Subject: New robot kit for our schools range

We make soldering and mechanics kits for schools and hobby shops. We now want a six-wheeled robot kit that steers round obstacles by infrared. Pupils from about ten years old will build it, then run it on hard classroom floors and tables, indoors and dry. We expect to sell 30,000 a year. A kit without cells should cost us no more than 9 euros to make.

Built up, it has to fit a carton space 165 mm long, 160 mm wide and 125 mm high, and weigh no more than 300 g with its cells. It runs on 6 V from household cells that any shop sells, and these may be reached only with a tool. It should travel at 0.25 m/s or more, notice a wall from 15 cm, and get over the edge of a 2 mm mat.

The electronics are the lesson, so they must stay in sight. Pupils should be able to trace the motor wiring by eye, and unplug it with the robot closed. They have a soldering iron, pliers and screwdrivers; anything that needs a press we fit at our works. A damaged wheel set must come off without taking the gearing apart.

Children are rough. Allow for 20 N inward or outward on any wheel, 5 N backward at a wheel's edge, 30 N from a hand on top, and 30 N when the nose meets a wall. Holding the wheels still with the power on must do no harm. The robot has to pass EN IEC 62115.

We mould plastics, stamp, turn and assemble in house. Our regular suppliers cover die casting, machining, sheet metal, extrusion, forming, wire and rubber parts, circuit boards, motors and fasteners.

## Design

**Six wheels from two motors**

The robot steers by running one side against the other, so each side needs its own drive. One motor per wheel is the simplest idea. But a small 130-size motor weighs about 18 g, and four more would take my 230 g estimate to 301 g, over the limit before any extra gearing. So I use one motor a side, with gears to all three wheels.

The speed settles the reduction. On a 34 mm wheel, 0.25 m/s needs 140 rpm. The motor runs at about 6,100 rpm under load. Three stages, 8 to 48 teeth and then 18 to 44 twice, give 35.9 to 1 and 170 rpm: π × 34 mm × 170 / 60 = 0.30 m/s. Stopping after two stages would give 0.74 m/s, and the robot would cover the 15 cm of warning in a fifth of a second. With three it has half a second.

At the motor's rated 0.8 mN m, and 70% efficiency, a side gets 0.8 × 35.9 × 0.7 = 20 mN m, or 1.2 N at the floor. Two sides push 2.4 N against a weight of at most 2.9 N, so smooth wheels, whose friction is well below 2.4 / 2.9 = 0.8, slip before the motors labour. Stall is 75 mN m a side, reached when a wheel is held.

The motors can't lie end to end. Each is 27 mm long with its tail, so a pair needs 54 mm between the gear plates. Side by side, on opposite faces of one upright wall, they need 36 mm. The other 18 mm would take the width from 143 to 161 mm, past the carton.

**Why the end axles splay**

The middle axle's 44-tooth gear meshes with an 18-tooth pinion on either side, and each pinion also meshes with an end axle's gear. That puts parallel end axles 31 mm away. Wheels of 34 mm would overlap by 3 mm. Wheels of 29 mm would fit, but they manage only 0.26 m/s and leave 3 mm under the gear teeth, with no room for a guard. One more idler at each end would turn the end wheels backward, and two more mean eight more gears.

Instead I splay the end axles 15 degrees, the front ones forward and the rear ones backward. The wheels then clear each other by nearly 8 mm. The end gears have their teeth on a 15 degree cone, so they run on straight pinions, and a moulded cone costs no more than a moulded cylinder. The price is scrub: an end wheel slides sideways by sin 15°, a quarter of its travel. So the wheels are smooth ABS half balls without tyres. They also have to slide when the robot turns, and a track of 137 mm against 84 mm between the end wheels gives the drive the better lever.

**Gears and bearings**

Every mesh pairs nylon with acetal, which wears better than like on like. The four blue gears are one moulding. On each side one is driven, while the other uses only its 18 teeth as an idler; its spare wheel costs less than another mould. But for one idler, which is turned end for end, the two sides are half-turn copies, so the plates, too, serve left and right.

Twelve turning parts would need 24 ball bearings, which have no place in a 9 euro kit. The loose gears turn on moulded 2.4 mm journals in 2.6 mm holes. Each 3 mm steel axle runs in a moulded boss outside and a brass eyelet inside. Its inner end is reduced to 2 mm, because the white gear's rim passes only 1.3 mm from the middle axle's centre. The hole for the motor's nose and the bearing for the white gear lie in the same plate, so one moulding sets that centre distance of 14.15 mm.

**Holding a wheel that a child pulls**

The end axles hang 24.5 mm below the frame. Pulling a wheel with 20 N bends the outer hanger with up to 450 N mm below its ear. A plain 1.8 mm plate, 11.2 mm wide there, would see 450 / 6.0 = 75 MPa, and ABS yields near 40. With two ribs the worst section lies about 10 mm above the axle: 200 N mm / 10.3 mm³ = 19 MPa. Allowing for local effects I expect 27 MPa, still to be tested. A collar on the axle carries the pull, so the gear's press fit doesn't. The frame has 5 mm ribs round the hangers' feet, tied to the deck posts.

At 30,000 a year the plates, hangers, frame and gears are injection moulded. That asks for draft, thin even walls and cored pinions. The axles are headed from wire, which forms the collar without turning waste.

**Deck, cells and dome**

The height allows a stack: drive below, board in the middle, cells above. The circuit board is the deck, a 96 mm disc of 1.6 mm FR4, which saves a separate deck plate. Four AA cells would add about 46 g, and their holder, some 62 x 60 mm, won't go under a dome that fits this deck. Four AAA cells do. The holder is bought, and stands on two 10 mm posts.

A clear dome keeps the electronics in sight, and its two screws keep fingers off the cells. I have it vacuum formed in PETG: a thin moulding this wide needs a large polished tool.

**Seeing a wall**

Three infrared lamps look ahead, the outer two turned 5 degrees outward. One receiver serves all three, as each lamp has its own transistor; a receiver per direction would cost more. The receiver stands on a 26 mm mast in front of the dome, so it doesn't look through curved plastic. The lamps sit on prongs, beyond the front wheels.

**Wires in the open**

The motor leads plug onto pins in front of the dome. The dome's flange leaves only 0.7 mm of deck round it, so there is no path along the edge. The leads rise at the back, through deck and dome, and arch over in windowed yellow sleeves. That puts the top at 109 mm.

The motors take 4.5 V from a tap on the cells. The logic takes 6 V through a resistor and a Zener diode. A stalled motor draws 0.6 A, and a resettable fuse in each bridge holds 0.25 A and trips by 0.5 A. Both motors starting draw 1.3 A with the logic, within the switch's 2 A.

**Building and mending**

The works presses on the pinions, axle gears and eyelets. The pupil straps the motors to their wall, threads the front motor's leads through it, adds the inner plates and screws all this to the frame. Then come the gears, greased, the outer plates and the middle wheels. Each end axle is built up on the bench with its hangers and wheel, raised and slid 1.3 mm into mesh. Two screws hold it. The soldered deck, holder, cells, dome and sleeves follow. With the deck off, an end set comes away by the same two screws.

**Check against the brief**

- Size: met, 143 x 143 x 109 mm in a space of 165 x 160 x 125 mm.
- Mass: met by estimate, 230 g with cells against 300 g; even 30 g more would pass.
- Speed: 0.30 m/s calculated before slip, to be timed.
- Wall at 15 cm: to be tested; I expect about 20 cm. Steering clear of it, on hard floors and tables, is still to be tried.
- 2 mm mat: there is 3 mm under the lowest plates; the climb is to be tested.
- 6 V household cells, behind a tool: met. Changing them is slow, though: four leads to unplug and two screws with loose nuts. AAA cells also run for less time than AA would.
- Electronics in sight: met, but only from the side where the cell holder covers them, through the 10 mm gap below it. Leads unplugged from outside: met, as the pins stand 10 mm outside the dome's flange.
- Motor wiring traced by eye: met, though for one stretch the robot has to be turned over. Above the rear motor the front motor's leads would pass hidden between it and the frame, so they run under it. A hole in the motor wall holds them up there, 17 mm above the floor and 3 mm clear of the middle axles.
- Hand tools: not shown for the wheels, otherwise met, with one key that we supply. The works does the heavy presses, and must crimp the leads' terminals too. Pupils push the wheels on by hand; that force has to be measured, and the fit on the axle changed if it is too much for a ten-year-old. The cell holder's two countersunk screws need a 2 mm hex key, which pupils don't have, so one goes in each box; the parts list still lacks it.
- Wheel set off without opening the gearing: met for the four end sets, once dome and deck are off; missed for the two middle ones, whose axles come out only with the outer plate off. Each middle gear must sit by its own hub in the outer plate, so that axle and wheel draw out through it; what then holds the axle against 20 N, yet frees it with a screwdriver, has to be worked out and will add to the cost. The model below still lacks this, and I won't release it without.
- 20 N on a wheel: to be tested. Pulled outward, an end axle may give 2 mm, which draws its gear 2 × sin 15° = 0.5 mm out of mesh; pushed inward, it can use up the gear play. The wheels' grip on their axles needs a pull test. Before release I must work out how far hangers and frame give against the teeth's 1 mm overlap; if the teeth can part, the ribs there must be deeper.
- 5 N at a wheel's edge, and 30 N on top: to be tested.
- 30 N on the nose: the board bears it by calculation. Even if it were only as wide as the prong's tip, 7.6 mm, over all 59 mm to the front deck screws, it would buckle at 37 N (FR4 at 20 GPa). The centre lamp sits 1.6 mm behind its prong's tip, so the prong takes the blow; 6 mm further forward the lamp would stand 6 − 1.6 = 4.4 mm ahead and hit first. To be tested; the 15 cm test has to show that the prong doesn't spoil the beam.
- Held wheels, and EN IEC 62115: the fuses are there for this; to be tested.
- 9 euros: not costed, which has to be done before release. Shared mouldings, plain bearings, one receiver, the board as deck and the formed dome serve it.

design.py (build123d, millimetres) builds the pieces and their assembly, and ends with product, the parts list, where each made piece names the folder of its shop programs. Its other words: bodies: what moves as one, the first standing still; joins: how the copies of a body hold; joints: a tree, each at 0 in the pose drawn; stops: copies that meet at the end of a range; couples: gears, screws, belts and cables; rolls: how it runs on the floor; cables: drawn only; order: each copy with the way it comes from, and how far; show: about six seconds of the product at work; along: threaded on before the wire is fixed; yearly: how many are made in a year; spec: the ratings, loads, sizes and flows of such a product; drives: what moves each axis. Part 1 of 2:

FILE: design.py
"""Escape Robot: a six-wheeled kit that steers round obstacles by infrared. Forward is +x, its left is +y."""

from functools import cache
from math import acos, cos, degrees, pi, radians, sin, tan

from build123d import *


# Moulding
DRAFT = 1
SEAT_DRAFT = 0.6  # on faces that a screw head or a contact bears on
LEAD_IN = 0.3
PLAY = 0.2  # on the diameter of running fits, and across tabs in their slots
FLOAT = 0.2  # at each end of a gear
PILOT_D, CLEAR_D, M2_CLEAR_D = 2.4, 3.2, 2.2  # for 3 x 7 tapping screws, M3 and M2

# Gears
MODULE, PRESSURE, BACKLASH = 0.5, 20, 0.08
PINION_TEETH, WHITE_TEETH, WHEEL_TEETH, SMALL_TEETH = 8, 48, 44, 18
PINION_SHIFT, PINION_TIP_R, PINION_BORE, PINION_FLOOR = 0.4, 2.6, 1.96, 0.7  # pressed on the motor's knurled shaft until that bottoms
# Deep roots and thin white teeth let the motor mesh run from 14.03 to 14.33 between centres, with a contact ratio of 1.22 to 1.03
MOTOR_CENTRES, PINION_ROOT_R, WHITE_ROOT_R, WHITE_THINNING = 14.15, 1.42, 11.3, 0.15
CENTRES = MODULE * (WHEEL_TEETH + SMALL_TEETH) / 2
WHEEL_R = MODULE * WHEEL_TEETH / 2
RATIO = WHITE_TEETH / PINION_TEETH * (WHEEL_TEETH / SMALL_TEETH) ** 2
FACE, AXLE_FACE = 1.6, 1.8
JOURNAL_D, JOURNAL_LENGTH, GEAR_HUB_D = 2.4, 2.6, 5
BLUE_HUB, BLUE_TEETH_LENGTH, BLUE_SHOULDER = 1, 7.8, 0.6
BLUE_LENGTH = BLUE_HUB + FACE + BLUE_TEETH_LENGTH + BLUE_SHOULDER
WHITE_HUB, WHITE_TEETH_LENGTH, WHITE_LENGTH = 0.4, 2.8, 9
SHANK_D, CORE_D = 3.4, 5.8  # stem and cored room inside the 18-tooth pinions
AXLE_BORE = 2.97  # 1% under the knurled seat; the knurl's crests carry the torque
GREEN_HUB_D, ORANGE_HUB_D, SPACER_D, SPACER_BORE, SPACER_CONE = 6, 5.4, 4.4, 2.1, 2  # the orange hub narrows where the blue wheel passes it
DIMPLES, DIMPLE_D, DIMPLE_CIRCLE_R, DIMPLE_DEPTH = 6, 2.6, 6.3, 0.3

# Cups and axles
CUP_D, CUP_WALL, CUP_RIM = 34, 1.8, 1.2
HUB_D, HUB_LENGTH, HUB_EDGE_R = 8, 4.4, 0.6
HUB_BORE_DEPTH, HUB_FLOOR = 7.6, 1.6
AXLE_D, AXLE_LENGTH = 3, 39.6
PIVOT_D, PIVOT_LENGTH, STEP_LENGTH = 2, 7.2, 1
COLLAR_D, COLLAR = 4.6, 0.9  # the gear is pressed up to it, and it takes a pull on the cup
STUB_D, STUB_LENGTH, STUB_GRIP = 2.7, 2.8, 0.02  # the knurled end that the cup is pushed on; it passes the outer bearing
EYELET_D, EYELET_LENGTH, EYELET_FLANGE_D, EYELET_FLANGE = 2.7, 4, 4.2, 0.3  # each flange is shut in by a gear's hub or the motor wall
AXLE_Z = CUP_D / 2

# One side of the gearbox: x along the robot from the middle axle, y up from it, z out from the centre plane
GEARBOX_X = 7
HANG = 24.5  # from the axles up to the frame
PLATE_HALF = 21
INNER_Z, INNER_T, INNER_BOSS = 18, 1.6, 1.4
LEG_DROP, ARCH_HALF, ARCH_DROP = 15.5, 8, 9
OUTER_Z, OUTER_T, OUTER_DROP = 32.4, 1.8, 3.8
AXLE_BOSS_D, MIDDLE_BOSS, WHITE_BOSS, BEARING_MOUTH = 6.2, 3.3, 3.4, 0.6
RIB_T = 1.3
OUTER_SCREW_X, OUTER_SCREW_OUT, OUTER_EAR_WIDTH, OUTER_EAR_REACH = 14.2, 3.5, 9, 6
OUTER_RIB = [(3, 0), (17, 2.8), (HANG, 5.4)]  # y, height
FLANGE_T, TAB_WIDTH, TAB_HEIGHT = 2, 4, 1.4
INNER_EAR_WIDTH, INNER_EAR_OUT, INNER_EAR_IN, INNER_TAB_X = 7, 8, 7.4, 15.5
INNER_SCREWS = [(-15.5, 24.2), (15.5, 14.2)]
OUTER_SCREWS = [(end * OUTER_SCREW_X, OUTER_Z + OUTER_T + OUTER_SCREW_OUT) for end in (-1, 1)]
RIB_X = 3.6  # in the outer plates and the hangers a rib stands on each side of the screw, and in the hangers it flares to pass it
MESH_Z = 27.2  # the plane in which the 44-tooth axle gears meet the blue pinions
MIDDLE_TIP_Z, GREEN_HUB_Z = 15.2, 24.9
EYELET_SEAT = MIDDLE_TIP_Z + EYELET_FLANGE - INNER_Z  # of the middle axle's eyelet, on the inner plate
WHITE_ANGLE = 53  # of the white gear, seen from the driven blue gear
WHITE_AT = (CENTRES * (1 - cos(radians(WHITE_ANGLE))), CENTRES * sin(radians(WHITE_ANGLE)))
BLUE_Z = INNER_Z + INNER_T + INNER_BOSS + FLOAT
WHITE_Z = INNER_Z + INNER_T + FLOAT

# End axles: z along the axle from the middle of its orange gear
SPLAY = 15
END_AT = (CENTRES + MODULE * SMALL_TEETH / 2 + WHEEL_R * cos(radians(SPLAY)), MESH_Z - WHEEL_R * sin(radians(SPLAY)))
HANGER_TOP, HANGER_END_R, HANGER_RIB_FOOT_X, HANGER_FLANGE = 11.5, 3.8, 3, 10
OUTER_HANGER_Z, OUTER_HANGER_BOSS, OUTER_HANGER_REACH = 2.2, 2.4, 7.6
OUTER_HANGER_SCREW = 7.3  # right over the axle, so it is driven from above, into a nut between the ribs
INNER_HANGER_Z, INNER_HANGER_T, INNER_HANGER_BOSS, INNER_HANGER_SCREW, INNER_HANGER_REACH = -5.6, 2, 2.4, -13, 10.4
OUTER_HANGER_RIB = [(-1, 0), (16, 3.8), (HANG, OUTER_HANGER_REACH - 0.3)]  # y, height
INNER_HANGER_RIB = [(-1, 0), (15, 5), (HANG, INNER_HANGER_REACH - 0.3)]
MESH_RUN = 1.4  # the hangers' tabs slide this far, up to the ends of their slots, as the orange gear goes into mesh
FINGER_TIP, FINGER_WIDTH = (13.6, -11.6), 4.4
END_TIP_Z = INNER_HANGER_Z - INNER_HANGER_T - INNER_HANGER_BOSS

# Motors (130 size, type FA-130), their wall and straps
MOTOR_D, MOTOR_FLATS, CAN_LENGTH, CAP_LENGTH = 20.1, 15.1, 20, 5
MOTOR_BOSS_D, MOTOR_BOSS, MOTOR_TAIL_D, MOTOR_TAIL, SHAFT_D, SHAFT_LENGTH = 6.15, 1.7, 10, 2, 2, 9.5  # the 130 size's standard shaft, from the can's face
TAG_SPACING, TAG_REACH, TAG_WIDTH, TAG_T, TAG_Z = 9, 3.5, 2, 0.3, -23
# The nose alone places a motor, in the plate that carries the white gear. Its can lies in a narrow saddle under the strap
# and is free elsewhere, so that cans up to 20.4 x 15.4 x 25.4 fit
NOSE_SEAT_D, MOTOR_END_PLAY, RELIEF = 6.2, 0.5, 15.2
SADDLE_WIDTH, SADDLE_SPAN, SADDLE_LAND = 3, 18.6, 0.6
WALL_T, WALL_TONGUE, WALL_CUTBACK, WALL_STOP_DROP = 1.6, 8.5, 3.6, 2.5
WALL_FLANGE, WALL_FLANGE_REACH, WALL_SCREW = 6.6, 8.4, (14.6, 5.8)
WALL_LEADS, WALL_PAD = (10.5, 0.8), 1.2  # the front motor's leads pass the wall here, and run on under the rear motor
MOTOR_RISE = 1.6  # degrees over the white gear, which keeps the pinion clear of the idler's wheel
MOTOR_AT = (WHITE_AT[0] - MOTOR_CENTRES * cos(radians(MOTOR_RISE)), WHITE_AT[1] + MOTOR_CENTRES * sin(radians(MOTOR_RISE)))
PINION_Z = WHITE_Z + WHITE_HUB  # level with the white wheel, and clear of the motor's nose
PINION_LENGTH = INNER_Z + SHAFT_LENGTH + PINION_FLOOR - PINION_Z
STRAP_T, STRAP_WIDTH, STRAP_BEND_R, STRAP_PLAY = 0.5, 7, 0.5, 0.25
STRAP_RISE = -MOTOR_AT[0] + (MOTOR_FLATS - WALL_T) / 2
STRAP_DRAW = 0.3  # its feet stand off the wall, so that the screws draw it tight on the motor
STRAP_Z, STRAP_HOLE, STRAP_HALF, STRAP_CORNER_R = 4.5, 13.4, 16, 1
TUBE_D, TUBE_BORE, TUBE_LENGTH = 3.4, 1.8, 7

# Base frame
FRAME_Z = AXLE_Z + HANG
FRAME_T, FRAME_HEIGHT, RIM_T, RIM_HEIGHT, FRAME_CORNER_R = 2.2, 7.1, 1.6, 5, 2
FRAME_SIDE, FRAME_END, FRAME_END_IN = 12.2, 7.4, -19  # its edges, measured like the end axles
FRAME_WAIST = OUTER_SCREW_X - OUTER_EAR_WIDTH / 2  # it is cut back to the outer plates here, for the dome's nuts
FRAME_RIB_T, FRAME_RIB_ACROSS, FRAME_RIB_Z, HANGER_PAD, STOP_HEIGHT = 1.4, -5.2, 11.6, 3, 1.4
BOSS_D, POST_D, POST_AT = 5.6, 6, (22.5, 26.5)
WINDOW = (19, 17.4)  # for the upper strap screws
WHITE_RECESS = (9, 11, 0.9)  # the white wheel runs in it, and slides along it into mesh

# Deck, which is the main circuit board (1.6 laminate)
BOARD_T, DECK_D = 1.6, 96
DECK_Z = FRAME_Z + FRAME_HEIGHT
DECK_TOP = DECK_Z + BOARD_T
CENTRE_TIP, CENTRE_ROOT, SIDE_ROOT, SIDE_CORNER, SIDE_TIP = (88.5, 3.8), (56, 7.5), (52.5, 18.5), (69, 19.5), (74, 27.5)
TANGENT_ANGLE = 73  # where the side prongs' outer edges leave the disc
TAB_ROOT, TAB_END = (-46, 12.5), (-54.5, 7.5)
DOME_SCREW_Y = 42.2
LEAD_HOLE, LEAD_HOLE_D = (-37, 10), 3.5
TOOLING_HOLES, TOOLING_HOLE_D = [(58.5, -28), (-31.5, 28.5)], 1.5
MOTOR_PIN_X, MOTOR_PIN_YS, PIN_D, PIN_HOLE_D = 52.3, (23.3, 28.3), 1.2, 1.3
EMITTERS = [(75.7, 0, 0), (65.3, 26.2, 5), (65.3, -26.2, -5)]  # x, y, aim; the centre prong stands out past its lamp and meets a wall first
LEAD_PITCH, LEAD_T, PAD_HOLE_D = 2.54, 0.5, 1
SWITCH_X, SWITCH_PITCH, SWITCH_TRAVEL, SWITCH_SIZE, KNOB = -51.3, 3, 3, (5.6, 12.3, 5), 3
SOCKET_AT, SOCKET_PITCH, SOCKET_SIZE, SOCKET_WALL, SOCKET_FLOOR = (-30.3, -21.5), 2.5, (5.8, 9.9, 7), 0.8, 2  # JST XH
LEG_LENGTH = 2.8  # of soldered leads, from the deck's top

# Receiver mast and emitter holders
MAST_X, MAST_HEIGHT, MAST_BASE, MAST_TOP, MAST_FOOT = 50.2, 26, 14.8, 7.6, (7.8, 3.7)
SLOT_SIZE = (BOARD_T + PLAY, MAST_FOOT[0] + 1)
RECEIVER_LEAD = 11
SHIELD_SIZE, SHIELD_T, SHIELD_FRONT, LENS_D, LENS_Y = (7.2, 8.8, 5), 0.25, 2, 4.6, 5.4
EMITTER_Z, EMITTER_BACK, LAMP_D, LAMP_FLANGE_D, LAMP_LENGTH = 4, 2.6, 5, 5.8, 8.6  # 5 mm lamp
HOLDER_WIDTH, HOLDER_LENGTH, HOLDER_TOP, HOLDER_HEEL, JAW_LENGTH, JAW_GAP, LEAD_SLOT = 6.6, 6.4, 2, 2, 2.8, 3.6, 1.2

# Cell holder, bought with its contacts and leads (four AAA cells, IEC R03), on two M3 posts
CELL_D, CELL_LENGTH, CELL_PITCH = 10.3, 44.3, 11.6
SPACER_HEIGHT, SPACER_AF, SPACER_AT = 10, 5, (17.6, CELL_PITCH / 2)
TRAY_LENGTH, TRAY_WIDTH, TRAY_HEIGHT, TRAY_WALL, TRAY_FLOOR, TRAY_CORNER_R = 53.4, 48, 12.2, 1.3, 2, 5.8
TROUGH_D, TRAY_NOTCH, TRAY_NOTCH_Z, LIP_END, CRADLE_HEIGHT, GUSSET = 10.6, 17, 8.6, 20, 5.5, 3
THROAT, LIP_LEAD_IN, CLIP_LENGTH, CLIP_TOP = 9.6, 20, 16, 11  # each cell snaps in between the lips of the walls and of three clips
CELL_Z = TRAY_FLOOR + CELL_D / 2
TRAY_END = TRAY_LENGTH / 2
TRAY_BAY = TRAY_END - TRAY_WALL
RIVET_D, RIVET_BORE, RIVET_HEAD_D, RIVET_HEAD, RAMP_WIDTH = 2, 1.6, 3.6, 0.3, 2.4  # hollow rivets; a ramp leads each plus pip onto its rivet
SPRING_WIRE, SPRING_BASE_R, SPRING_TIP_R, SPRING_EYE_R, SPRING_FREE, SPRING_BITE = 0.5, 3.4, 1.8, 1.3, 9, 0.2
CONTACT_HEIGHT = SPRING_WIRE + RIVET_HEAD
SPRING_LENGTH = 2 * TRAY_BAY - CONTACT_HEIGHT - CELL_LENGTH
TRAY_Z = DECK_TOP + SPACER_HEIGHT
SUNK_HEAD_D, SUNK_HEAD = 6.72, 1.86  # ISO 10642 M3

# Dome
DOME_R, DOME_HEIGHT, DOME_SINK, DOME_WALL, DOME_FLANGE_D = 45.3, 36, 2.5, 0.7, 94.6
RECESS_R, RECESS_DRAFT, SLEEVE_HOLE_D = 6, 4, 6.6

# Sleeves: they stand on the deck, pass through the dome and arch over to the motor pins
SLEEVE_D, SLEEVE_BORE, SLEEVE_RAIL, WINDOWS, WINDOW_PITCH, WINDOW_LENGTH = 7, (3.6, 3.6, 0.5), 2.6, 26, 11, 6.2  # the bore is square, with round corners
SLEEVE_STRAIGHT = 21.5
SLEEVE_ARCS = [(30, 50), (48, 88), (62, 27)]  # radius, angle
SLEEVE_LENGTH = SLEEVE_STRAIGHT + sum(r * radians(a) for r, a in SLEEVE_ARCS)
WIRE_D, PUSH_ON_SEAT, PUSH_ON_LENGTH = 1.2, 0.8, 9

UP = (Align.CENTER, Align.CENTER, Align.MIN)
DOWN = (Align.CENTER, Align.CENTER, Align.MAX)


# Features that several pieces share


def polar(r, angle):
    return (r * cos(radians(angle)), r * sin(radians(angle)))


@cache
def teeth(count, shift=0.0, tip_r=None, root_r=None, thinning=BACKLASH / 2, cone=0):
    """Involute outline with a tooth on +x. With cone, a section of a gear that is cut on that cone angle."""
    pressure = Vector(1, tan(radians(PRESSURE)) * cos(radians(cone))).normalized()
    pitch_r, depth = MODULE * count / 2, MODULE / cos(radians(cone))
    base_r = pitch_r * pressure.X
    root_r = root_r or pitch_r + MODULE * shift - 1.25 * depth
    tip_r = tip_r or pitch_r + MODULE * shift + depth
    thickness = MODULE * (pi / 2 + 2 * shift * pressure.Y / pressure.X) - thinning

    def involute(r):
        roll = acos(min(base_r / r, 1))
        return tan(roll) - roll

    def half(r):
        return degrees(thickness / (2 * pitch_r) + involute(pitch_r) - involute(r))

    start_r = root_r if cone else max(root_r, base_r)
    flank = [start_r, (start_r + tip_r) / 2, tip_r]
    with BuildSketch() as outline:
        with BuildLine():
            for k in range(count):
                at = 360 * k / count
                for way in (-1, 1):
                    ThreePointArc(*[polar(r, at + way * half(r)) for r in flank])
                    if start_r > root_r:
                        Line(polar(root_r, at + way * half(root_r)), polar(start_r, at + way * half(start_r)))
                Line(polar(tip_r, at - half(tip_r)), polar(tip_r, at + half(tip_r)))
                Line(polar(root_r, at + half(root_r)), polar(root_r, at + 360 / count - half(root_r)))
        make_face()
    return outline.sketch


def turned(*profile):
    """A solid of revolution about z, from (radius, z) corners."""
    with BuildPart() as body:
        with BuildSketch(Plane.XZ):
            Polygon(*profile, align=None)
        revolve(axis=Axis.Z)
    return body.part


def pin(d, start, end, lead=LEAD_IN):
    """A journal from z = start, with a lead-in at its end."""
    back = lead if start > end else -lead
    return turned((0, start), (d / 2, start), (d / 2, end + back), (d / 2 - lead, end), (0, end))


def bore(d, mouth, end, lead=LEAD_IN, draft=0):
    """The room of a hole along z, with a lead-in at its mouth."""
    into = lead if end > mouth else -lead
    return turned((0, mouth), (d / 2 + lead, mouth), (d / 2, mouth + into), (d / 2 - abs(end - mouth) * tan(radians(draft)), end), (0, end))


def boss(d, start, end):
    """A drafted boss along z."""
    return turned((0, start), (d / 2, start), (d / 2 - abs(end - start) * tan(radians(DRAFT)), end), (0, end))


def rib(foot_x, top_x, z, profile, way=1):
    """A gusset on the face z of a plate. Its profile (y, height) rises from nothing at its foot to the ear under the frame."""
    foot, top = Vector(foot_x, profile[0][0]), Vector(top_x, HANG)
    with BuildPart() as gusset:
        with BuildSketch(Plane.XY.offset(z)):
            SlotCenterPoint((foot + top) / 2, top + (top - foot) / 4, RIB_T)
        extrude(amount=way * (profile[-1][1] + 1), taper=SEAT_DRAFT)
        with BuildSketch(Plane.YZ.offset(top_x)):
            Polygon(*[(y, z + way * height) for y, height in profile], (HANG, z), align=None)
        extrude(amount=2 * RIB_T, both=True, mode=Mode.INTERSECT)
    return gusset.part


def flange(x, width, z, reach, screw=None):
    """An ear that stands out from the face z of a plate and lies under the frame, with its screw hole at (x, z)."""
    with BuildPart() as ear:
        with BuildSketch(Plane.XY.offset(z)):
            with Locations((x, HANG)):
                Rectangle(width, 2 * FLANGE_T)
        extrude(amount=reach, taper=SEAT_DRAFT)
        split(bisect_by=Plane.XZ.offset(-HANG), keep=Keep.TOP)
        if screw:
            with Locations(Plane.XZ * Pos(*screw, -HANG)):
                Cylinder(CLEAR_D / 2, 3 * FLANGE_T, mode=Mode.SUBTRACT)
    return ear.part


def seat(distance):
    """The height of an ear's lower face, that far from its plate."""
    return HANG - FLANGE_T + abs(distance) * tan(radians(SEAT_DRAFT))


def tab(x, z, thickness):
    """A tab on a plate's top edge, which finds its slot in the frame."""
    with BuildPart() as tongue:
        with BuildSketch(Plane.XY.offset(z)):
            with Locations((x, HANG)):
                Rectangle(TAB_WIDTH, TAB_HEIGHT, align=(Align.CENTER, Align.MIN))
        extrude(amount=thickness)
        chamfer(tongue.edges().filter_by(Axis.Z).group_by(Axis.Y)[-1], LEAD_IN)
    return tongue.part


def hanger_outline():
    with BuildSketch() as outline:
        Circle(HANGER_END_R)
        Polygon((HANGER_END_R, 0), (HANGER_TOP / 2, HANG), (-HANGER_TOP / 2, HANG), (-HANGER_END_R, 0), align=None)
    return outline.sketch


def beside_axle(across, along):
    """A point given across and along an end axle, as (x, z) of its side."""
    return (END_AT[0] + across * cos(radians(SPLAY)) + along * sin(radians(SPLAY)), END_AT[1] - across * sin(radians(SPLAY)) + along * cos(radians(SPLAY)))


def frame_side(x):
    """How far out the frame's slanted side edge lies at x."""
    corner = beside_axle(0, FRAME_SIDE)
    return corner[1] + (corner[0] - abs(x)) * tan(radians(SPLAY))


def both_sides(points):
    """Points (x, z) of the right side and their partners on the left, in plan."""
    return [(way * x, -way * z) for x, z in points for way in (1, -1)]


def four_corners(x, z):
    return both_sides([(x, z), (-x, z)])


# Gearbox

HANGER_BOLTS = four_corners(*beside_axle(0, OUTER_HANGER_SCREW))
FRAME_BOSSES = both_sides(INNER_SCREWS + OUTER_SCREWS + [WALL_SCREW[::-1]]) + four_corners(*beside_axle(0, INNER_HANGER_SCREW))
POSTS = four_corners(*POST_AT)
WHITE_RECESSES = both_sides([(WHITE_AT[0], WHITE_Z - FLOAT + WHITE_RECESS[1] / 2)])


def frame_ribs():
    """From and to, in one quarter of the frame. They box in the feet of the hangers and plates, and tie them to the post."""
    beside_outer, beside_inner = OUTER_HANGER_Z - PLAY - FRAME_RIB_T / 2, INNER_HANGER_Z + PLAY + FRAME_RIB_T / 2
    return [(beside_axle(FRAME_RIB_ACROSS, FRAME_SIDE - RIM_T), beside_axle(FRAME_RIB_ACROSS, -POST_AT[1])),
            *[(beside_axle(FRAME_END - RIM_T, along), beside_axle(FRAME_RIB_ACROSS, along)) for along in (beside_outer, beside_inner, INNER_HANGER_SCREW)],
            (OUTER_SCREWS[1], (OUTER_SCREW_X, POST_AT[1])),
            (POST_AT, (0, POST_AT[1])),
            (beside_axle(FRAME_RIB_ACROSS, INNER_HANGER_SCREW), (OUTER_SCREW_X, FRAME_RIB_Z)),
            ((OUTER_SCREW_X, FRAME_RIB_Z), (0, FRAME_RIB_Z))]


@cache
def make_base_frame():
    """A ribbed tray under the deck. z = 0 is the face that plates and hangers are screwed to; it fits either way round."""
    quarter = [beside_axle(FRAME_END, FRAME_END_IN), beside_axle(FRAME_END, FRAME_SIDE), (FRAME_WAIST, frame_side(FRAME_WAIST)), (FRAME_WAIST, OUTER_Z + OUTER_T)]
    half = quarter + [(-x, y) for x, y in reversed(quarter)]
    with BuildSketch() as outline:
        Polygon(*half, *[(-x, -y) for x, y in half], align=None)
        fillet([v for v in outline.vertices() if abs(v.X) > END_AT[0] or abs(v.Y) > OUTER_SCREWS[0][1]], FRAME_CORNER_R)
    with BuildSketch() as room:
        add(outline.sketch)
        offset(amount=-RIM_T, kind=Kind.INTERSECTION)
        with Locations(*both_sides([(0, OUTER_SCREWS[0][1])])):
            Rectangle(2 * OUTER_SCREW_X, BOSS_D, mode=Mode.SUBTRACT)
    with BuildPart() as ribs:  # of one quarter
        for start, end in frame_ribs():
            with BuildSketch(Plane.XY.offset(FRAME_T)):
                SlotCenterPoint((Vector(start) + Vector(end)) / 2, end, FRAME_RIB_T)
            extrude(amount=RIM_HEIGHT - FRAME_T, taper=DRAFT)
        with BuildSketch():  # the floor is thicker over the outer hanger
            near, far, edge = OUTER_HANGER_Z - FRAME_RIB_T / 2, FRAME_SIDE - RIM_T / 2, FRAME_END - RIM_T / 2
            Polygon(beside_axle(FRAME_RIB_ACROSS, near), beside_axle(edge, near), beside_axle(edge, far), beside_axle(FRAME_RIB_ACROSS, far), align=None)
        extrude(amount=HANGER_PAD)
        mirror(about=Plane.YZ)
        mirror(about=Plane.XZ)

    def hanger_slots(along):
        x, z = beside_axle((MESH_RUN - PLAY / 2) / 2, along)
        return [Pos(end * way * x, -way * z) * Rot(0, 0, end * SPLAY) for end in (1, -1) for way in (1, -1)]

    with BuildPart() as frame:
        extrude(outline.sketch, amount=RIM_HEIGHT, taper=DRAFT)
        extrude(Pos(0, 0, RIM_HEIGHT) * room.sketch, amount=FRAME_T - RIM_HEIGHT, taper=DRAFT, mode=Mode.SUBTRACT)
        add(ribs.part)
        with Locations(*POSTS):
            add(boss(POST_D, FRAME_T, FRAME_HEIGHT))
            add(bore(PILOT_D, FRAME_HEIGHT, 0, draft=SEAT_DRAFT), mode=Mode.SUBTRACT)
        with Locations(*FRAME_BOSSES):
            add(boss(BOSS_D, FRAME_T, RIM_HEIGHT))
            add(bore(PILOT_D, 0, RIM_HEIGHT, draft=SEAT_DRAFT), mode=Mode.SUBTRACT)

        with BuildSketch():  # stops for the outer plates, whose key goes between them
            with Locations(*both_sides([(0, OUTER_Z - RIB_T / 2)])):
                Rectangle(2 * OUTER_SCREW_X, RIB_T)
                Rectangle(TAB_WIDTH + PLAY, RIB_T, mode=Mode.SUBTRACT)
        extrude(amount=-STOP_HEIGHT)

        with Locations(*WHITE_RECESSES):
            Box(*WHITE_RECESS, align=UP, mode=Mode.SUBTRACT)

        with BuildSketch():  # window, slots for the tabs and holes for the outer hangers' screws
            RectangleRounded(*WINDOW, LEAD_IN)
            with Locations(*both_sides([(0, WALL_SCREW[0])])):
                Rectangle(WALL_T + PLAY, TAB_WIDTH + PLAY)
            with Locations(*four_corners(INNER_TAB_X, INNER_Z + INNER_T / 2)):
                Rectangle(TAB_WIDTH + PLAY, INNER_T + PLAY)
            for along, thickness in ((INNER_HANGER_Z - INNER_HANGER_T / 2, INNER_HANGER_T), (OUTER_HANGER_Z + OUTER_T / 2, OUTER_T)):
                with Locations(*hanger_slots(along)):
                    Rectangle(TAB_WIDTH + MESH_RUN, thickness + PLAY)
            with Locations(*HANGER_BOLTS):
                Circle(CLEAR_D / 2)
        extrude(amount=HANGER_PAD, mode=Mode.SUBTRACT)
    return frame.part


@cache
def make_motor_wall():
    """Stands across the robot between the inner plates. A motor lies sunk in each face, and a window opens between them."""
    half, level = INNER_Z - PLAY / 2, MOTOR_AT[1]
    motor_end = INNER_Z - CAN_LENGTH - CAP_LENGTH - MOTOR_END_PLAY
    with BuildPart() as one_face:
        add(flange(-WALL_SCREW[0], WALL_FLANGE, WALL_T / 2, WALL_FLANGE_REACH, (-WALL_SCREW[0], WALL_SCREW[1])))
        add(tab(-WALL_SCREW[0], -WALL_T / 2, WALL_T))
        with BuildSketch(Plane.XY.offset(WALL_T / 2)):  # a pad behind the motor: its stop, and the web that leads the axles' thrust up to the flange
            with Locations((-half, WALL_CUTBACK)):
                Rectangle(half + motor_end, 2 * (level - WALL_CUTBACK), align=(Align.MIN, Align.MIN))
                Rectangle(WALL_FLANGE, HANG - WALL_CUTBACK, align=(Align.MIN, Align.MIN))
        extrude(amount=WALL_PAD)
    with BuildPart() as saddle:
        with BuildSketch(Plane.YZ.offset(STRAP_Z)):
            with Locations((level, 0)):
                Rectangle(SADDLE_SPAN, WALL_T / 2 + FLANGE_T, align=(Align.CENTER, Align.MIN))
                with Locations((0, -MOTOR_AT[0])):
                    Circle(MOTOR_D / 2, mode=Mode.SUBTRACT)
                Rectangle(2 * ((MOTOR_D / 2) ** 2 - (MOTOR_AT[0] + SADDLE_LAND) ** 2) ** 0.5, MOTOR_D, mode=Mode.SUBTRACT)
        extrude(amount=SADDLE_WIDTH / 2, both=True)
    with BuildPart() as wall:
        with BuildSketch(Plane.XY.offset(-WALL_T / 2)):
            with Locations((0, (HANG + WALL_CUTBACK) / 2)):
                Rectangle(2 * half, HANG - WALL_CUTBACK)
            with Locations((0, level / 2 - WALL_STOP_DROP)):  # its edges stop the middle axles and their eyelets
                RectangleRounded(2 * (MIDDLE_TIP_Z - FLOAT), level, 1)
            with Locations((0, level)):
                RectangleRounded(2 * WALL_TONGUE, 2 * STRAP_HALF + 2 * LEAD_IN, 1)
            with Locations(*[(way * WALL_LEADS[0], WALL_LEADS[1]) for way in (1, -1)]):
                Circle(LEAD_HOLE_D / 2, mode=Mode.SUBTRACT)
            with Locations((0, level)):
                with GridLocations(2 * STRAP_Z, 2 * STRAP_HOLE, 2, 2):
                    Circle(M2_CLEAR_D / 2, mode=Mode.SUBTRACT)
        extrude(amount=WALL_T)
        with Locations(Rot(0, 0, 0), Rot(0, 180, 0)):
            with Locations((motor_end, level)):
                Box(2 * half, RELIEF, WALL_T, align=(Align.MIN, Align.CENTER, Align.MIN), mode=Mode.SUBTRACT)
            add(one_face.part)
            add(saddle.part)
    return wall.part


@cache
def make_inner_plate():
    """Carries the inner ends of the gears and of the middle axle. z = 0 is the face toward the motors."""
    (out_x, out_z), (in_x, in_z) = INNER_SCREWS
    with BuildPart() as plate:
        with BuildSketch() as outline:
            half = [(ARCH_HALF, -ARCH_DROP), (PLATE_HALF, -LEG_DROP), (PLATE_HALF, HANG)]
            Polygon(*half, *[(-x, y) for x, y in reversed(half)], align=None)
            fillet([v for v in outline.vertices() if v.Y < 0], 2.5)
        extrude(amount=INNER_T)
        add(flange(out_x, INNER_EAR_WIDTH, INNER_T, INNER_EAR_OUT, (out_x, out_z - INNER_Z)))
        add(flange(in_x, INNER_EAR_WIDTH, 0, -INNER_EAR_IN, (in_x, in_z - INNER_Z)))
        for end in (1, -1):
            add(tab(end * INNER_TAB_X, 0, INNER_T))
        add(boss(AXLE_BOSS_D, 0, EYELET_SEAT))
        add(bore(EYELET_D, EYELET_SEAT, INNER_T), mode=Mode.SUBTRACT)
        with Locations((CENTRES, 0), (-CENTRES, 0)):
            add(boss(GEAR_HUB_D, INNER_T, INNER_T + INNER_BOSS))
            add(bore(JOURNAL_D + PLAY, INNER_T + INNER_BOSS, 0), mode=Mode.SUBTRACT)
        with Locations(WHITE_AT):
            add(bore(JOURNAL_D + PLAY, INNER_T, 0), mode=Mode.SUBTRACT)
        with Locations(MOTOR_AT):  # the pinion passes through, and the motor's nose seats in it
            add(bore(NOSE_SEAT_D, 0, INNER_T), mode=Mode.SUBTRACT)
    return plate.part


@cache
def make_outer_plate():
    """Closes one side of the gear train. z = 0 is the face toward the gears."""
    with BuildPart() as plate:
        with BuildSketch() as outline:
            Polygon((-PLATE_HALF, -OUTER_DROP), (PLATE_HALF, -OUTER_DROP), (PLATE_HALF, HANG), (-PLATE_HALF, HANG), align=None)
            fillet(outline.vertices().group_by(Axis.Y)[0], 3)
        extrude(amount=OUTER_T)
        for x, z in OUTER_SCREWS:
            add(flange(x, OUTER_EAR_WIDTH, OUTER_T, OUTER_EAR_REACH, (x, z - OUTER_Z)))
            for at in (x - RIB_X, x + RIB_X):
                add(rib(at, at, OUTER_T, OUTER_RIB))
        with Locations((0, HANG, 0)):  # key
            Box(TAB_WIDTH, STOP_HEIGHT, RIB_T, align=(Align.CENTER, Align.MAX, Align.MAX))
        add(boss(AXLE_BOSS_D, OUTER_T, OUTER_T + MIDDLE_BOSS))
        add(bore(AXLE_D + PLAY, OUTER_T + MIDDLE_BOSS, 0, BEARING_MOUTH), mode=Mode.SUBTRACT)
        with Locations((CENTRES, 0), (-CENTRES, 0)):
            add(bore(JOURNAL_D + PLAY, 0, OUTER_T), mode=Mode.SUBTRACT)
        with Locations(WHITE_AT):
            add(boss(GEAR_HUB_D, 0, -WHITE_BOSS))
            add(bore(JOURNAL_D + PLAY, -WHITE_BOSS, FLOAT), mode=Mode.SUBTRACT)
    return plate.part


@cache
def make_outer_hanger():
    """The outer bearing of an end axle. z = 0 is the face toward the orange gear."""
    with BuildPart() as hanger:
        extrude(hanger_outline(), amount=OUTER_T)
        add(flange(0, HANGER_FLANGE, OUTER_T, OUTER_HANGER_REACH, (0, OUTER_HANGER_SCREW - OUTER_HANGER_Z)))
        add(tab(0, 0, OUTER_T))
        for way in (1, -1):
            add(rib(way * HANGER_RIB_FOOT_X, way * RIB_X, OUTER_T, OUTER_HANGER_RIB))
        add(boss(AXLE_BOSS_D, OUTER_T, OUTER_T + OUTER_HANGER_BOSS))
        add(bore(AXLE_D + PLAY, OUTER_T + OUTER_HANGER_BOSS, 0, BEARING_MOUTH), mode=Mode.SUBTRACT)
    return hanger.part


@cache
def make_inner_hanger():
    """The inner bearing of the front right and rear left axles, with a skid finger. z = 0 is the face toward the gear."""
    with BuildPart() as hanger:
        with BuildSketch():
            add(hanger_outline())
            SlotCenterPoint((FINGER_TIP[0] / 2, FINGER_TIP[1] / 2), FINGER_TIP, FINGER_WIDTH)
        back = -INNER_HANGER_T
        extrude(amount=back)
        add(flange(0, HANGER_FLANGE, back, -INNER_HANGER_REACH, (0, INNER_HANGER_SCREW - INNER_HANGER_Z)))
        add(tab(0, back, INNER_HANGER_T))
        for way in (1, -1):
            add(rib(way * HANGER_RIB_FOOT_X, way * RIB_X, back, INNER_HANGER_RIB, -1))
        add(boss(AXLE_BOSS_D, back, back - INNER_HANGER_BOSS))
        add(bore(EYELET_D, 0, back - INNER_HANGER_BOSS), mode=Mode.SUBTRACT)
    return hanger.part


@cache
def make_mirrored_hanger():
    """The same for the front left and rear right axles."""
    with BuildPart() as hanger:
        add(mirror(make_inner_hanger(), about=Plane.YZ, mode=Mode.PRIVATE))
    return hanger.part


@cache
def make_motor_strap():
    """A hat of strip over the motor's flat. z = 0 is the face of the motor wall."""
    leg, top, r = MOTOR_D / 2 + STRAP_PLAY + STRAP_T / 2, STRAP_RISE + STRAP_T / 2, STRAP_BEND_R + STRAP_T / 2
    foot = STRAP_DRAW + STRAP_T / 2
    half = [(STRAP_HALF, foot), (leg, foot), (leg, top)]
    with BuildPart() as strap:
        with BuildLine(Plane.XZ) as middle:
            FilletPolyline(*half, *[(-x, z) for x, z in reversed(half)], radius=r)
        with BuildSketch(Plane.YZ.offset(STRAP_HALF)):
            with Locations((0, foot)):
                Rectangle(STRAP_WIDTH, STRAP_T)
        sweep(path=middle.wire())
        fillet([e for e in strap.edges().filter_by(Axis.Z) if abs(e.center().X) > STRAP_HOLE], STRAP_CORNER_R)
        with Locations((STRAP_HOLE, 0), (-STRAP_HOLE, 0)):
            Hole(M2_CLEAR_D / 2)
    return strap.part


@cache
def make_clear_tube():
    """Covers the tail of a lower strap screw and keeps its nut from running off."""
    with BuildPart() as tube:
        Cylinder(TUBE_D / 2, TUBE_LENGTH, align=UP)
        Hole(TUBE_BORE / 2)
    return tube.part


# Gears and axles


@cache
def make_pinion():
    with BuildPart() as gear:
        extrude(teeth(PINION_TEETH, PINION_SHIFT, PINION_TIP_R, PINION_ROOT_R), amount=PINION_LENGTH)
        add(bore(PINION_BORE, 0, PINION_LENGTH - PINION_FLOOR, 0.15), mode=Mode.SUBTRACT)
    return gear.part


def coring(floor, mouth):
    """The ring-shaped room between an 18-tooth pinion's rim and its stem."""
    lean = (mouth - floor) * tan(radians(SEAT_DRAFT))
    return turned((SHANK_D / 2 + lean, floor), (CORE_D / 2 - lean, floor), (CORE_D / 2, mouth), (SHANK_D / 2, mouth))


@cache
def make_white_gear():
    """48 and 18 teeth, on its own journals. z = 0 is the shoulder toward the inner plate."""
    web, top = WHITE_HUB + FACE, WHITE_HUB + FACE + WHITE_TEETH_LENGTH
    with BuildPart() as gear:
        extrude(Pos(0, 0, WHITE_HUB) * teeth(WHITE_TEETH, root_r=WHITE_ROOT_R, thinning=WHITE_THINNING), amount=FACE)
        extrude(Pos(0, 0, web) * teeth(SMALL_TEETH), amount=WHITE_TEETH_LENGTH)
        add(coring(web, top), mode=Mode.SUBTRACT)
        add(boss(GEAR_HUB_D, WHITE_HUB, 0))
        add(boss(SHANK_D, top, WHITE_LENGTH))
        add(pin(JOURNAL_D, 0, -INNER_T - FLOAT))
        add(pin(JOURNAL_D, WHITE_LENGTH, WHITE_LENGTH + JOURNAL_LENGTH))
    return gear.part


@cache
def make_blue_gear():
    """44 and 18 teeth, on its own journals; it fits either way round. z = 0 is the shoulder at the wheel."""
    web, top = BLUE_HUB + FACE, BLUE_LENGTH - BLUE_SHOULDER
    with BuildPart() as gear:
        extrude(Pos(0, 0, BLUE_HUB) * teeth(WHEEL_TEETH), amount=FACE)
        extrude(Pos(0, 0, web) * teeth(SMALL_TEETH), amount=BLUE_TEETH_LENGTH)
        add(coring(web + 1, top), mode=Mode.SUBTRACT)
        add(boss(GEAR_HUB_D, BLUE_HUB, 0))
        add(boss(SHANK_D, top, BLUE_LENGTH))
        add(pin(JOURNAL_D, 0, -JOURNAL_LENGTH))
        add(pin(JOURNAL_D, BLUE_LENGTH, BLUE_LENGTH + JOURNAL_LENGTH))
    return gear.part


def dimples():
    with BuildPart() as rooms:
        with Locations((0, 0, AXLE_FACE / 2)):
            with PolarLocations(DIMPLE_CIRCLE_R, DIMPLES):
                Cylinder(DIMPLE_D / 2, DIMPLE_DEPTH, align=DOWN)
    return rooms.part


GREEN_HUB = (GREEN_HUB_Z - MESH_Z, OUTER_Z - FLOAT - COLLAR - MESH_Z)
ORANGE_HUB = (INNER_HANGER_Z + EYELET_FLANGE + FLOAT, OUTER_HANGER_Z - FLOAT - COLLAR)
SHOULDER = PIVOT_LENGTH + STEP_LENGTH
END_SEAT = (SHOULDER, ORANGE_HUB[1] - END_TIP_Z)  # knurled, from the axle's shoulder up to its collar
MIDDLE_SEAT = tuple(z + MESH_Z - MIDDLE_TIP_Z for z in GREEN_HUB)


@cache
def make_green_gear():
    with BuildPart() as gear:
        extrude(teeth(WHEEL_TEETH), amount=AXLE_FACE / 2, both=True)
        add(boss(GREEN_HUB_D, -AXLE_FACE / 2, GREEN_HUB[0]))
        add(boss(GREEN_HUB_D, AXLE_FACE / 2, GREEN_HUB[1]))
        add(dimples(), mode=Mode.SUBTRACT)
        add(bore(AXLE_BORE, GREEN_HUB[1], GREEN_HUB[0]), mode=Mode.SUBTRACT)
    return gear.part


@cache
def make_orange_gear():
    """Its teeth lie on a cone of the splay angle, so that they run true on a straight pinion. Its hub runs on over the pivot as a spacer."""
    back, step = -AXLE_FACE / 2, END_TIP_Z + SHOULDER - FLOAT
    with BuildPart() as gear:
        loft([Pos(0, 0, z) * teeth(WHEEL_TEETH, z * tan(radians(SPLAY)) / MODULE, cone=SPLAY) for z in (back, -back)], ruled=True)
        add(turned((0, back), (ORANGE_HUB_D / 2, back), (SPACER_D / 2, back - SPACER_CONE), (0, back - SPACER_CONE)))
        add(boss(SPACER_D, back - SPACER_CONE, ORANGE_HUB[0]))
        add(boss(ORANGE_HUB_D, -back, ORANGE_HUB[1]))
        add(dimples(), mode=Mode.SUBTRACT)
        add(bore(AXLE_BORE, ORANGE_HUB[1], step), mode=Mode.SUBTRACT)
        add(turned((0, step), (AXLE_BORE / 2, step), (SPACER_BORE / 2, step - STEP_LENGTH), (SPACER_BORE / 2, ORANGE_HUB[0]), (0, ORANGE_HUB[0])), mode=Mode.SUBTRACT)
    return gear.part


STUB = (AXLE_LENGTH - STUB_LENGTH, AXLE_LENGTH - LEAD_IN)


def axle_profile(collar=None, length=AXLE_LENGTH):
    """From the inner pivot at z = 0 to the cup's stub, with a collar from z = collar."""
    r, stub = AXLE_D / 2, length - STUB_LENGTH
    pivot = [(0, 0), (PIVOT_D / 2 - 0.2, 0), (PIVOT_D / 2, 0.2), (PIVOT_D / 2, PIVOT_LENGTH), (r, SHOULDER)]
    ring = [(r, collar), (COLLAR_D / 2, collar), (COLLAR_D / 2, collar + COLLAR), (r, collar + COLLAR)] if collar else []
    return [*pivot, *ring, (r, stub - LEAD_IN), (STUB_D / 2, stub), (STUB_D / 2, length - LEAD_IN), (STUB_D / 2 - LEAD_IN, length), (0, length)]


@cache
def make_axle():
    """The front and rear axles: knurled under the gear and on the stub."""
    return turned(*axle_profile(END_SEAT[1]))


@cache
def make_middle_axle():
    """The same, with its collar and knurl further out."""
    return turned(*axle_profile(MIDDLE_SEAT[1]))


CUP_CENTRE = HUB_LENGTH + CUP_D / 2


@cache
def make_cup():
    """A hollow half ball on a plain hub, pushed on until the axle bottoms. z = 0 is the hub's end."""
    outer, inner, rim = CUP_D / 2, CUP_D / 2 - CUP_WALL, CUP_CENTRE + CUP_RIM
    root, stub = HUB_LENGTH + CUP_WALL, HUB_BORE_DEPTH - STUB_LENGTH
    with BuildPart() as cup:
        with BuildSketch(Plane.XZ) as section:
            with Locations((0, CUP_CENTRE)):
                Circle(outer)
                Circle(inner, mode=Mode.SUBTRACT)
            Rectangle(CUP_D, CUP_CENTRE, align=(Align.MIN, Align.MIN), mode=Mode.INTERSECT)
            Polygon((inner, CUP_CENTRE), (outer, CUP_CENTRE), (outer, rim), (inner, rim), align=None)
            fillet(section.vertices().group_by(Axis.Y)[-1], 0.7)
        revolve(axis=Axis.Z)
        for end in (0, HUB_BORE_DEPTH + HUB_FLOOR):  # the hub, and the boss inside the bowl
            add(boss(HUB_D, root, end))
            fillet(cup.edges().filter_by(GeomType.CIRCLE).filter_by_position(Axis.Z, end - 0.01, end + 0.01), HUB_EDGE_R)
        add(bore(AXLE_D + 0.06, 0, stub - LEAD_IN, 0.4), mode=Mode.SUBTRACT)
        add(bore(STUB_D - STUB_GRIP, stub - LEAD_IN, HUB_BORE_DEPTH, 0.19), mode=Mode.SUBTRACT)
    return cup.part


# Deck and what stands on it

FRAME_SCREWS = [(GEARBOX_X + a * POST_AT[0], b * POST_AT[1]) for a in (1, -1) for b in (1, -1)]
DOME_SCREWS = [(0, DOME_SCREW_Y), (0, -DOME_SCREW_Y)]
SPACERS = [SPACER_AT, (-SPACER_AT[0], -SPACER_AT[1])]
LEAD_HOLES = [LEAD_HOLE, (LEAD_HOLE[0], -LEAD_HOLE[1])]
MOTOR_PINS = [(MOTOR_PIN_X, way * y) for way in (1, -1) for y in MOTOR_PIN_YS]


@cache
def deck_outline():
    """The routed edge of the deck, with the slot for the mast."""
    prongs = [CENTRE_TIP, CENTRE_ROOT, SIDE_ROOT, SIDE_CORNER, SIDE_TIP, polar(DECK_D / 2, TANGENT_ANGLE)]
    with BuildSketch() as outline:
        Circle(DECK_D / 2)
        for half in (prongs, [TAB_ROOT, TAB_END]):
            Polygon(*half, *[(x, -y) for x, y in reversed(half)], align=None)
        fillet([v for v in outline.vertices() if abs(v.Y) < DECK_D / 3], 0.6)
        with Locations((MAST_X + BOARD_T / 2, 0)):
            RectangleRounded(*SLOT_SIZE, 0.5, mode=Mode.SUBTRACT)
    return outline.sketch


@cache
def make_main_board():
    with BuildPart() as board:
        extrude(deck_outline(), amount=BOARD_T)
        with Locations(*FRAME_SCREWS, *DOME_SCREWS, *SPACERS):
            Hole(CLEAR_D / 2)
        with Locations(*LEAD_HOLES):
            Hole(LEAD_HOLE_D / 2)
        with Locations(*TOOLING_HOLES):
            Hole(TOOLING_HOLE_D / 2)
        with Locations(*MOTOR_PINS):
            Hole(PIN_HOLE_D / 2)
        for place, pitch, count in [*[(Pos(x, y) * Rot(0, 0, aim), LEAD_PITCH, 2) for x, y, aim in EMITTERS], (Pos(SWITCH_X, 0), SWITCH_PITCH, 3), (Pos(*SOCKET_AT), SOCKET_PITCH, 3)]:
            with Locations(place):
                with GridLocations(0, pitch, 1, count):
                    Hole(PAD_HOLE_D / 2)
    return board.part


@cache
def mast_outline():
    half = [(MAST_FOOT[0] / 2, -MAST_FOOT[1]), (MAST_FOOT[0] / 2, 0), (MAST_BASE / 2, 0), (MAST_TOP / 2, MAST_HEIGHT)]
    with BuildSketch() as outline:
        Polygon(*half, *[(-x, y) for x, y in reversed(half)], align=None)
        fillet([v for v in outline.vertices() if abs(v.X) < MAST_BASE / 3], 0.5)
    return outline.sketch


@cache
def make_receiver_board():
    """The mast. y = 0 stands on the deck; z = 0 is its copper side, toward the dome."""
    with BuildPart() as board:
        extrude(mast_outline(), amount=BOARD_T)
    return board.part

@cache
def make_emitter_holder():
    """Lies on the deck at y = 0 and holds a lamp along +z, with the lamp's flange on z = 0."""
    with BuildPart() as holder:
        with BuildSketch() as face:
            Rectangle(HOLDER_WIDTH, 2 * EMITTER_Z, align=(Align.CENTER, Align.MIN))
        extrude(amount=-HOLDER_LENGTH, taper=SEAT_DRAFT)
        with BuildSketch(Plane.YZ):
            Polygon((2 * EMITTER_Z, -HOLDER_TOP), (HOLDER_HEEL, -HOLDER_LENGTH), (2 * EMITTER_Z, -HOLDER_LENGTH), align=None)
        extrude(amount=HOLDER_WIDTH, both=True, mode=Mode.SUBTRACT)
        with BuildSketch():  # jaws that aim the lamp by its flange
            add(face.sketch)
            with Locations((0, EMITTER_Z)):
                Rectangle(HOLDER_WIDTH, JAW_GAP, mode=Mode.SUBTRACT)
                Circle(LAMP_FLANGE_D / 2 + 0.05, mode=Mode.SUBTRACT)
        extrude(amount=JAW_LENGTH)
        with Locations((0, EMITTER_Z)):  # the leads pass the wall, and are bent down in two channels behind it
            with GridLocations(LEAD_PITCH, 0, 2, 1):
                Hole(PAD_HOLE_D / 2)
        with BuildSketch(Plane.XY.offset(-HOLDER_TOP)):
            with GridLocations(LEAD_PITCH, 0, 2, 1):
                Rectangle(LEAD_SLOT, 5 * EMITTER_Z)
        extrude(amount=-HOLDER_LENGTH, taper=-SEAT_DRAFT, mode=Mode.SUBTRACT)
    return holder.part


def dome_body(inset):
    """The dome as a solid on z = 0, that much inside its outer skin, with a recess for each screw."""
    with BuildPart() as body:
        with BuildSketch(Plane.XZ):
            with Locations((0, -DOME_SINK)):
                Ellipse(DOME_R - inset, DOME_HEIGHT + DOME_SINK - inset)
            Rectangle(2 * DOME_R, 2 * DOME_HEIGHT, align=(Align.MIN, Align.MIN), mode=Mode.INTERSECT)
        revolve(axis=Axis.Z)
        with BuildSketch():
            with Locations(*[(0, y * (1 + RECESS_R / DOME_SCREW_Y)) for _, y in DOME_SCREWS]):
                SlotCenterToCenter(2 * RECESS_R, 2 * (RECESS_R + inset), rotation=90)
        extrude(amount=DOME_HEIGHT, taper=-RECESS_DRAFT, mode=Mode.SUBTRACT)
    return body.part


@cache
def make_dome():
    with BuildPart() as dome:
        add(dome_body(0))
        Cylinder(DOME_FLANGE_D / 2, DOME_WALL, align=UP)
        add(dome_body(DOME_WALL), mode=Mode.SUBTRACT)
        with Locations(*DOME_SCREWS):
            Hole(CLEAR_D / 2)
        with Locations(*[(x, y, DOME_HEIGHT) for x, y in LEAD_HOLES]):
            Hole(SLEEVE_HOLE_D / 2, DOME_HEIGHT - 3)
    return dome.part


@cache
def arch():
    """The sleeve's middle line in its own plane, from its rear end."""
    with BuildLine() as path:
        last = Line((0, 0), (0, SLEEVE_STRAIGHT))
        for radius, angle in SLEEVE_ARCS:
            last = JernArc(last @ 1, last % 1, radius, -angle)
    return path.wire()


def on_arch(distance):
    """A place on the arch, that far from its rear end: x runs along it, y points out of the bend."""
    within = min(max(distance, 0), SLEEVE_LENGTH)
    point, way = arch() @ (within / SLEEVE_LENGTH), arch() % (within / SLEEVE_LENGTH)
    return Plane(point + way * (distance - within), x_dir=way, z_dir=(0, 0, 1)).location


@cache
def make_sleeve():
    """Two rails with half loops above and below in turn."""
    with BuildPart() as sleeve:
        with BuildSketch(Plane.XZ):
            Circle(SLEEVE_D / 2)
            RectangleRounded(*SLEEVE_BORE, mode=Mode.SUBTRACT)
        sweep(path=arch())
        with BuildSketch():
            for k in range(WINDOWS):
                with Locations(on_arch(SLEEVE_LENGTH - (k + 0.5) * WINDOW_PITCH / 2)):
                    with Locations((0, (1 if k % 2 else -1) * (SLEEVE_RAIL + SLEEVE_D) / 2)):
                        RectangleRounded(WINDOW_LENGTH, SLEEVE_D, 0.6)
        extrude(amount=SLEEVE_D, both=True, mode=Mode.SUBTRACT)
    return sleeve.part


# Bought parts


def pan_screw(d, length, head_d, head, point):
    with BuildPart() as screw:
        add(turned((0, -length), (point[0] / 2, -length), (d / 2, point[1] - length), (d / 2, 0), (head_d / 2, 0), (head_d / 2, 0.5 * head), (0.42 * head_d, 0.8 * head), (0.3 * head_d, head), (0, head)))
        with BuildSketch(Plane.XY.offset(head)):
            Rectangle(d, d / 4)
            Rectangle(d / 4, d)
        extrude(amount=-0.6 * head, mode=Mode.SUBTRACT)
    return screw.part


@cache
def make_tapping_screw():
    return pan_screw(3, 7, 5.7, 2.49, (0.6, 2.4))


@cache
def make_m3_screw(length=6):
    return pan_screw(3, length, 5.6, 2.4, (2.3, 0.36))


@cache
def make_m2_screw():
    return pan_screw(2, 10, 4, 1.6, (1.5, 0.24))


@cache
def make_sunk_screw():
    with BuildPart() as screw:
        add(turned((0, -6), (1.2, -6), (1.5, -5.7), (1.5, -SUNK_HEAD), (SUNK_HEAD_D / 2, 0), (0, 0)))
        with BuildSketch():
            RegularPolygon(1, 6, major_radius=False)
        extrude(amount=-1.3, mode=Mode.SUBTRACT)
    return screw.part


def hexagon(flats, height, d):
    with BuildPart() as nut:
        with BuildSketch():
            RegularPolygon(flats / 2, 6, major_radius=False)
            Circle(d / 2, mode=Mode.SUBTRACT)
        extrude(amount=height)
    return nut.part


M3_NUT, M2_NUT = (5.5, 2.4, 3), (4, 1.6, 2)  # ISO 4032: across flats, height, thread


CELL_YS = [CELL_PITCH * (k - 1.5) for k in range(4)]
CELL_ENDS = [-1, 1, -1, 1]  # where each cell's spring is: rear or front


def troughs():
    """The room of the four cells, seen along them: each trough closes to a throat over its cell, and opens again as a lead-in."""
    centre = TRAY_FLOOR + TROUGH_D / 2
    lip = centre + (TROUGH_D**2 - THROAT**2) ** 0.5 / 2
    mouth = THROAT / 2 + (TRAY_HEIGHT - lip) * tan(radians(LIP_LEAD_IN))
    with BuildSketch() as rooms:
        with Locations(*[(y, 0) for y in CELL_YS]):
            with Locations((0, centre)):
                Circle(TROUGH_D / 2)
            Polygon((THROAT / 2, lip), (mouth, TRAY_HEIGHT), (-mouth, TRAY_HEIGHT), (-THROAT / 2, lip), align=None)
    return rooms.sketch


@cache
def make_cell_holder():
    """A tray for four cells that lie along x. Its side walls curl over the outer cells, and a springy clip stands in each divider."""
    bay, between = 2 * CELL_YS[-1] + TROUGH_D, 2 * CELL_YS[-1]
    with BuildPart() as tray:
        with BuildSketch(Plane.YZ):
            RectangleRounded(TRAY_WIDTH, 2 * TRAY_HEIGHT, TRAY_CORNER_R)
            split(bisect_by=Plane.XZ, keep=Keep.BOTTOM)
        extrude(amount=TRAY_END, both=True)
        with BuildSketch():
            RectangleRounded(TRAY_LENGTH, TRAY_WIDTH, TRAY_WALL)
        extrude(amount=TRAY_HEIGHT, mode=Mode.INTERSECT)
        extrude(Plane.YZ * troughs(), amount=TRAY_BAY, both=True, mode=Mode.SUBTRACT)
        with Locations((0, 0, TRAY_FLOOR)):  # the clips are free down to the floor
            with GridLocations(0, CELL_PITCH, 1, 4):
                Box(CLIP_LENGTH, TROUGH_D, TROUGH_D / 2, align=UP, mode=Mode.SUBTRACT)
            with GridLocations(CLIP_LENGTH + 1, 0, 2, 1):
                Box(1, bay, TROUGH_D / 2, align=UP, mode=Mode.SUBTRACT)
        with Locations((0, 0, CLIP_TOP)):
            Box(CLIP_LENGTH, between, TRAY_HEIGHT, align=UP, mode=Mode.SUBTRACT)
        with BuildSketch(Plane.XZ):  # elsewhere the dividers are low, and rise as gussets at the end walls
            for end in (1, -1):
                Polygon(*[(end * x, z) for x, z in ((CLIP_LENGTH / 2, CRADLE_HEIGHT), (TRAY_BAY - GUSSET, CRADLE_HEIGHT), (TRAY_BAY, TRAY_HEIGHT), (CLIP_LENGTH / 2, TRAY_HEIGHT))][::end], align=None)
        extrude(amount=between / 2, both=True, mode=Mode.SUBTRACT)
        with Locations((0, 0, CELL_Z)):  # the links pass behind the gussets
            with GridLocations(2 * TRAY_BAY - CONTACT_HEIGHT, 0, 2, 1):
                Box(CONTACT_HEIGHT, between, CONTACT_HEIGHT, mode=Mode.SUBTRACT)
        with Locations((0, 0, TRAY_NOTCH_Z)):  # the lips are cut back for the fingers and at the contacts
            with GridLocations(0, bay, 1, 2):
                Box(TRAY_NOTCH, TROUGH_D, TRAY_HEIGHT, align=UP, mode=Mode.SUBTRACT)
                with GridLocations(TRAY_BAY + LIP_END, 0, 2, 1):
                    Box(TRAY_BAY - LIP_END, TROUGH_D, TRAY_HEIGHT, align=UP, mode=Mode.SUBTRACT)
        for end, y in zip(CELL_ENDS, CELL_YS):
            foot = CELL_Z + RIVET_HEAD_D / 2 + 0.1
            with BuildSketch(Plane.XZ.offset(-y)):
                Polygon((-end * TRAY_BAY, TRAY_HEIGHT - 0.5), (-end * TRAY_BAY, foot), (-end * (TRAY_BAY - CONTACT_HEIGHT), foot), align=None)
            extrude(amount=RAMP_WIDTH / 2, both=True)
        with Locations(*[(x, y, TRAY_FLOOR) for x, y in SPACERS]):
            CounterSinkHole(CLEAR_D / 2, SUNK_HEAD_D / 2, counter_sink_angle=90)
        with BuildSketch(Plane.YZ):
            with Locations(*[(y, CELL_Z) for y in CELL_YS]):
                Circle(RIVET_D / 2)
        extrude(amount=TRAY_LENGTH, both=True, mode=Mode.SUBTRACT)
    return tray.part


@cache
def make_cell_spring():
    """A cone of wire. Its first turn is an eye under the rivet's flange; its tip is drawn a little into the cell, which it presses with 4 N."""
    low, high = SPRING_WIRE / 2, SPRING_LENGTH + SPRING_BITE - SPRING_WIRE / 2
    rows = [(0.5, SPRING_EYE_R, low), (1.125, SPRING_EYE_R, low), (1.875, SPRING_BASE_R, low), (2.25, SPRING_BASE_R, low), (6, SPRING_TIP_R, high), (6.625, SPRING_TIP_R, high)]  # turn, radius, height
    points = []
    for first, last in zip(rows, rows[1:]):
        steps = round(8 * (last[0] - first[0]))
        for k in range(steps):
            turn, r, z = (a + (b - a) * k / steps for a, b in zip(first, last))
            points.append((*polar(r, 360 * turn), z))
    with BuildPart() as spring:
        with BuildLine() as coil:
            wire = Spline(*points)
        with BuildSketch(Plane(wire @ 0, z_dir=wire % 0)):
            Circle(SPRING_WIRE / 2)
        sweep(path=coil.wire(), is_frenet=True)
    return spring.part


@cache
def make_end_contact():
    """The eye of wire under the rivet that a cell's plus pip bears on."""
    with BuildPart() as eye:
        with Locations((0, 0, SPRING_WIRE / 2)):
            Torus(SPRING_EYE_R, SPRING_WIRE / 2)
    return eye.part


@cache
def make_cell_link():
    """A spring's tail, which runs along the wall to the eye of the cell before it."""
    with BuildPart() as tail:
        add(make_end_contact())
        with BuildSketch(Plane.YZ.offset(-SPRING_EYE_R)):
            with Locations((0, SPRING_WIRE / 2)):
                Circle(SPRING_WIRE / 2 - 0.01)
        extrude(amount=SPRING_EYE_R + SPRING_BASE_R + SPRING_WIRE / 2 - CELL_PITCH)
    return tail.part


@cache
def make_rivet():
    """A hollow rivet, as rolled over. z = 0 is the face of its flange, toward the cell."""
    hole, shank, head, back = RIVET_BORE / 2, RIVET_D / 2, RIVET_HEAD_D / 2, -CONTACT_HEIGHT - TRAY_WALL
    with BuildPart() as rivet:
        with BuildSketch(Plane.XZ) as section:
            Polygon((hole, 0), (hole, back - RIVET_HEAD), (head, back - RIVET_HEAD), (head, back), (shank, back), (shank, -RIVET_HEAD), (head, -RIVET_HEAD), (head, 0), align=None)
            fillet(section.vertices().group_by(Axis.Y)[0] + section.vertices().group_by(Axis.Y)[-1], 0.25)
        revolve(axis=Axis.Z)
    return rivet.part


@cache
def make_eyelet():
    hole, shank = PIVOT_D / 2 + 0.05, EYELET_D / 2 + 0.02
    return turned((hole, -EYELET_LENGTH), (shank, -EYELET_LENGTH), (shank, 0), (EYELET_FLANGE_D / 2, 0), (EYELET_FLANGE_D / 2, EYELET_FLANGE), (hole + 0.2, EYELET_FLANGE), (hole, 0))


@cache
def make_cell():
    return turned((0, 0), (4.75, 0), (CELL_D / 2, 0.5), (CELL_D / 2, 42.6), (4.75, 43.1), (1.85, 43.1), (1.85, CELL_LENGTH), (0, CELL_LENGTH))
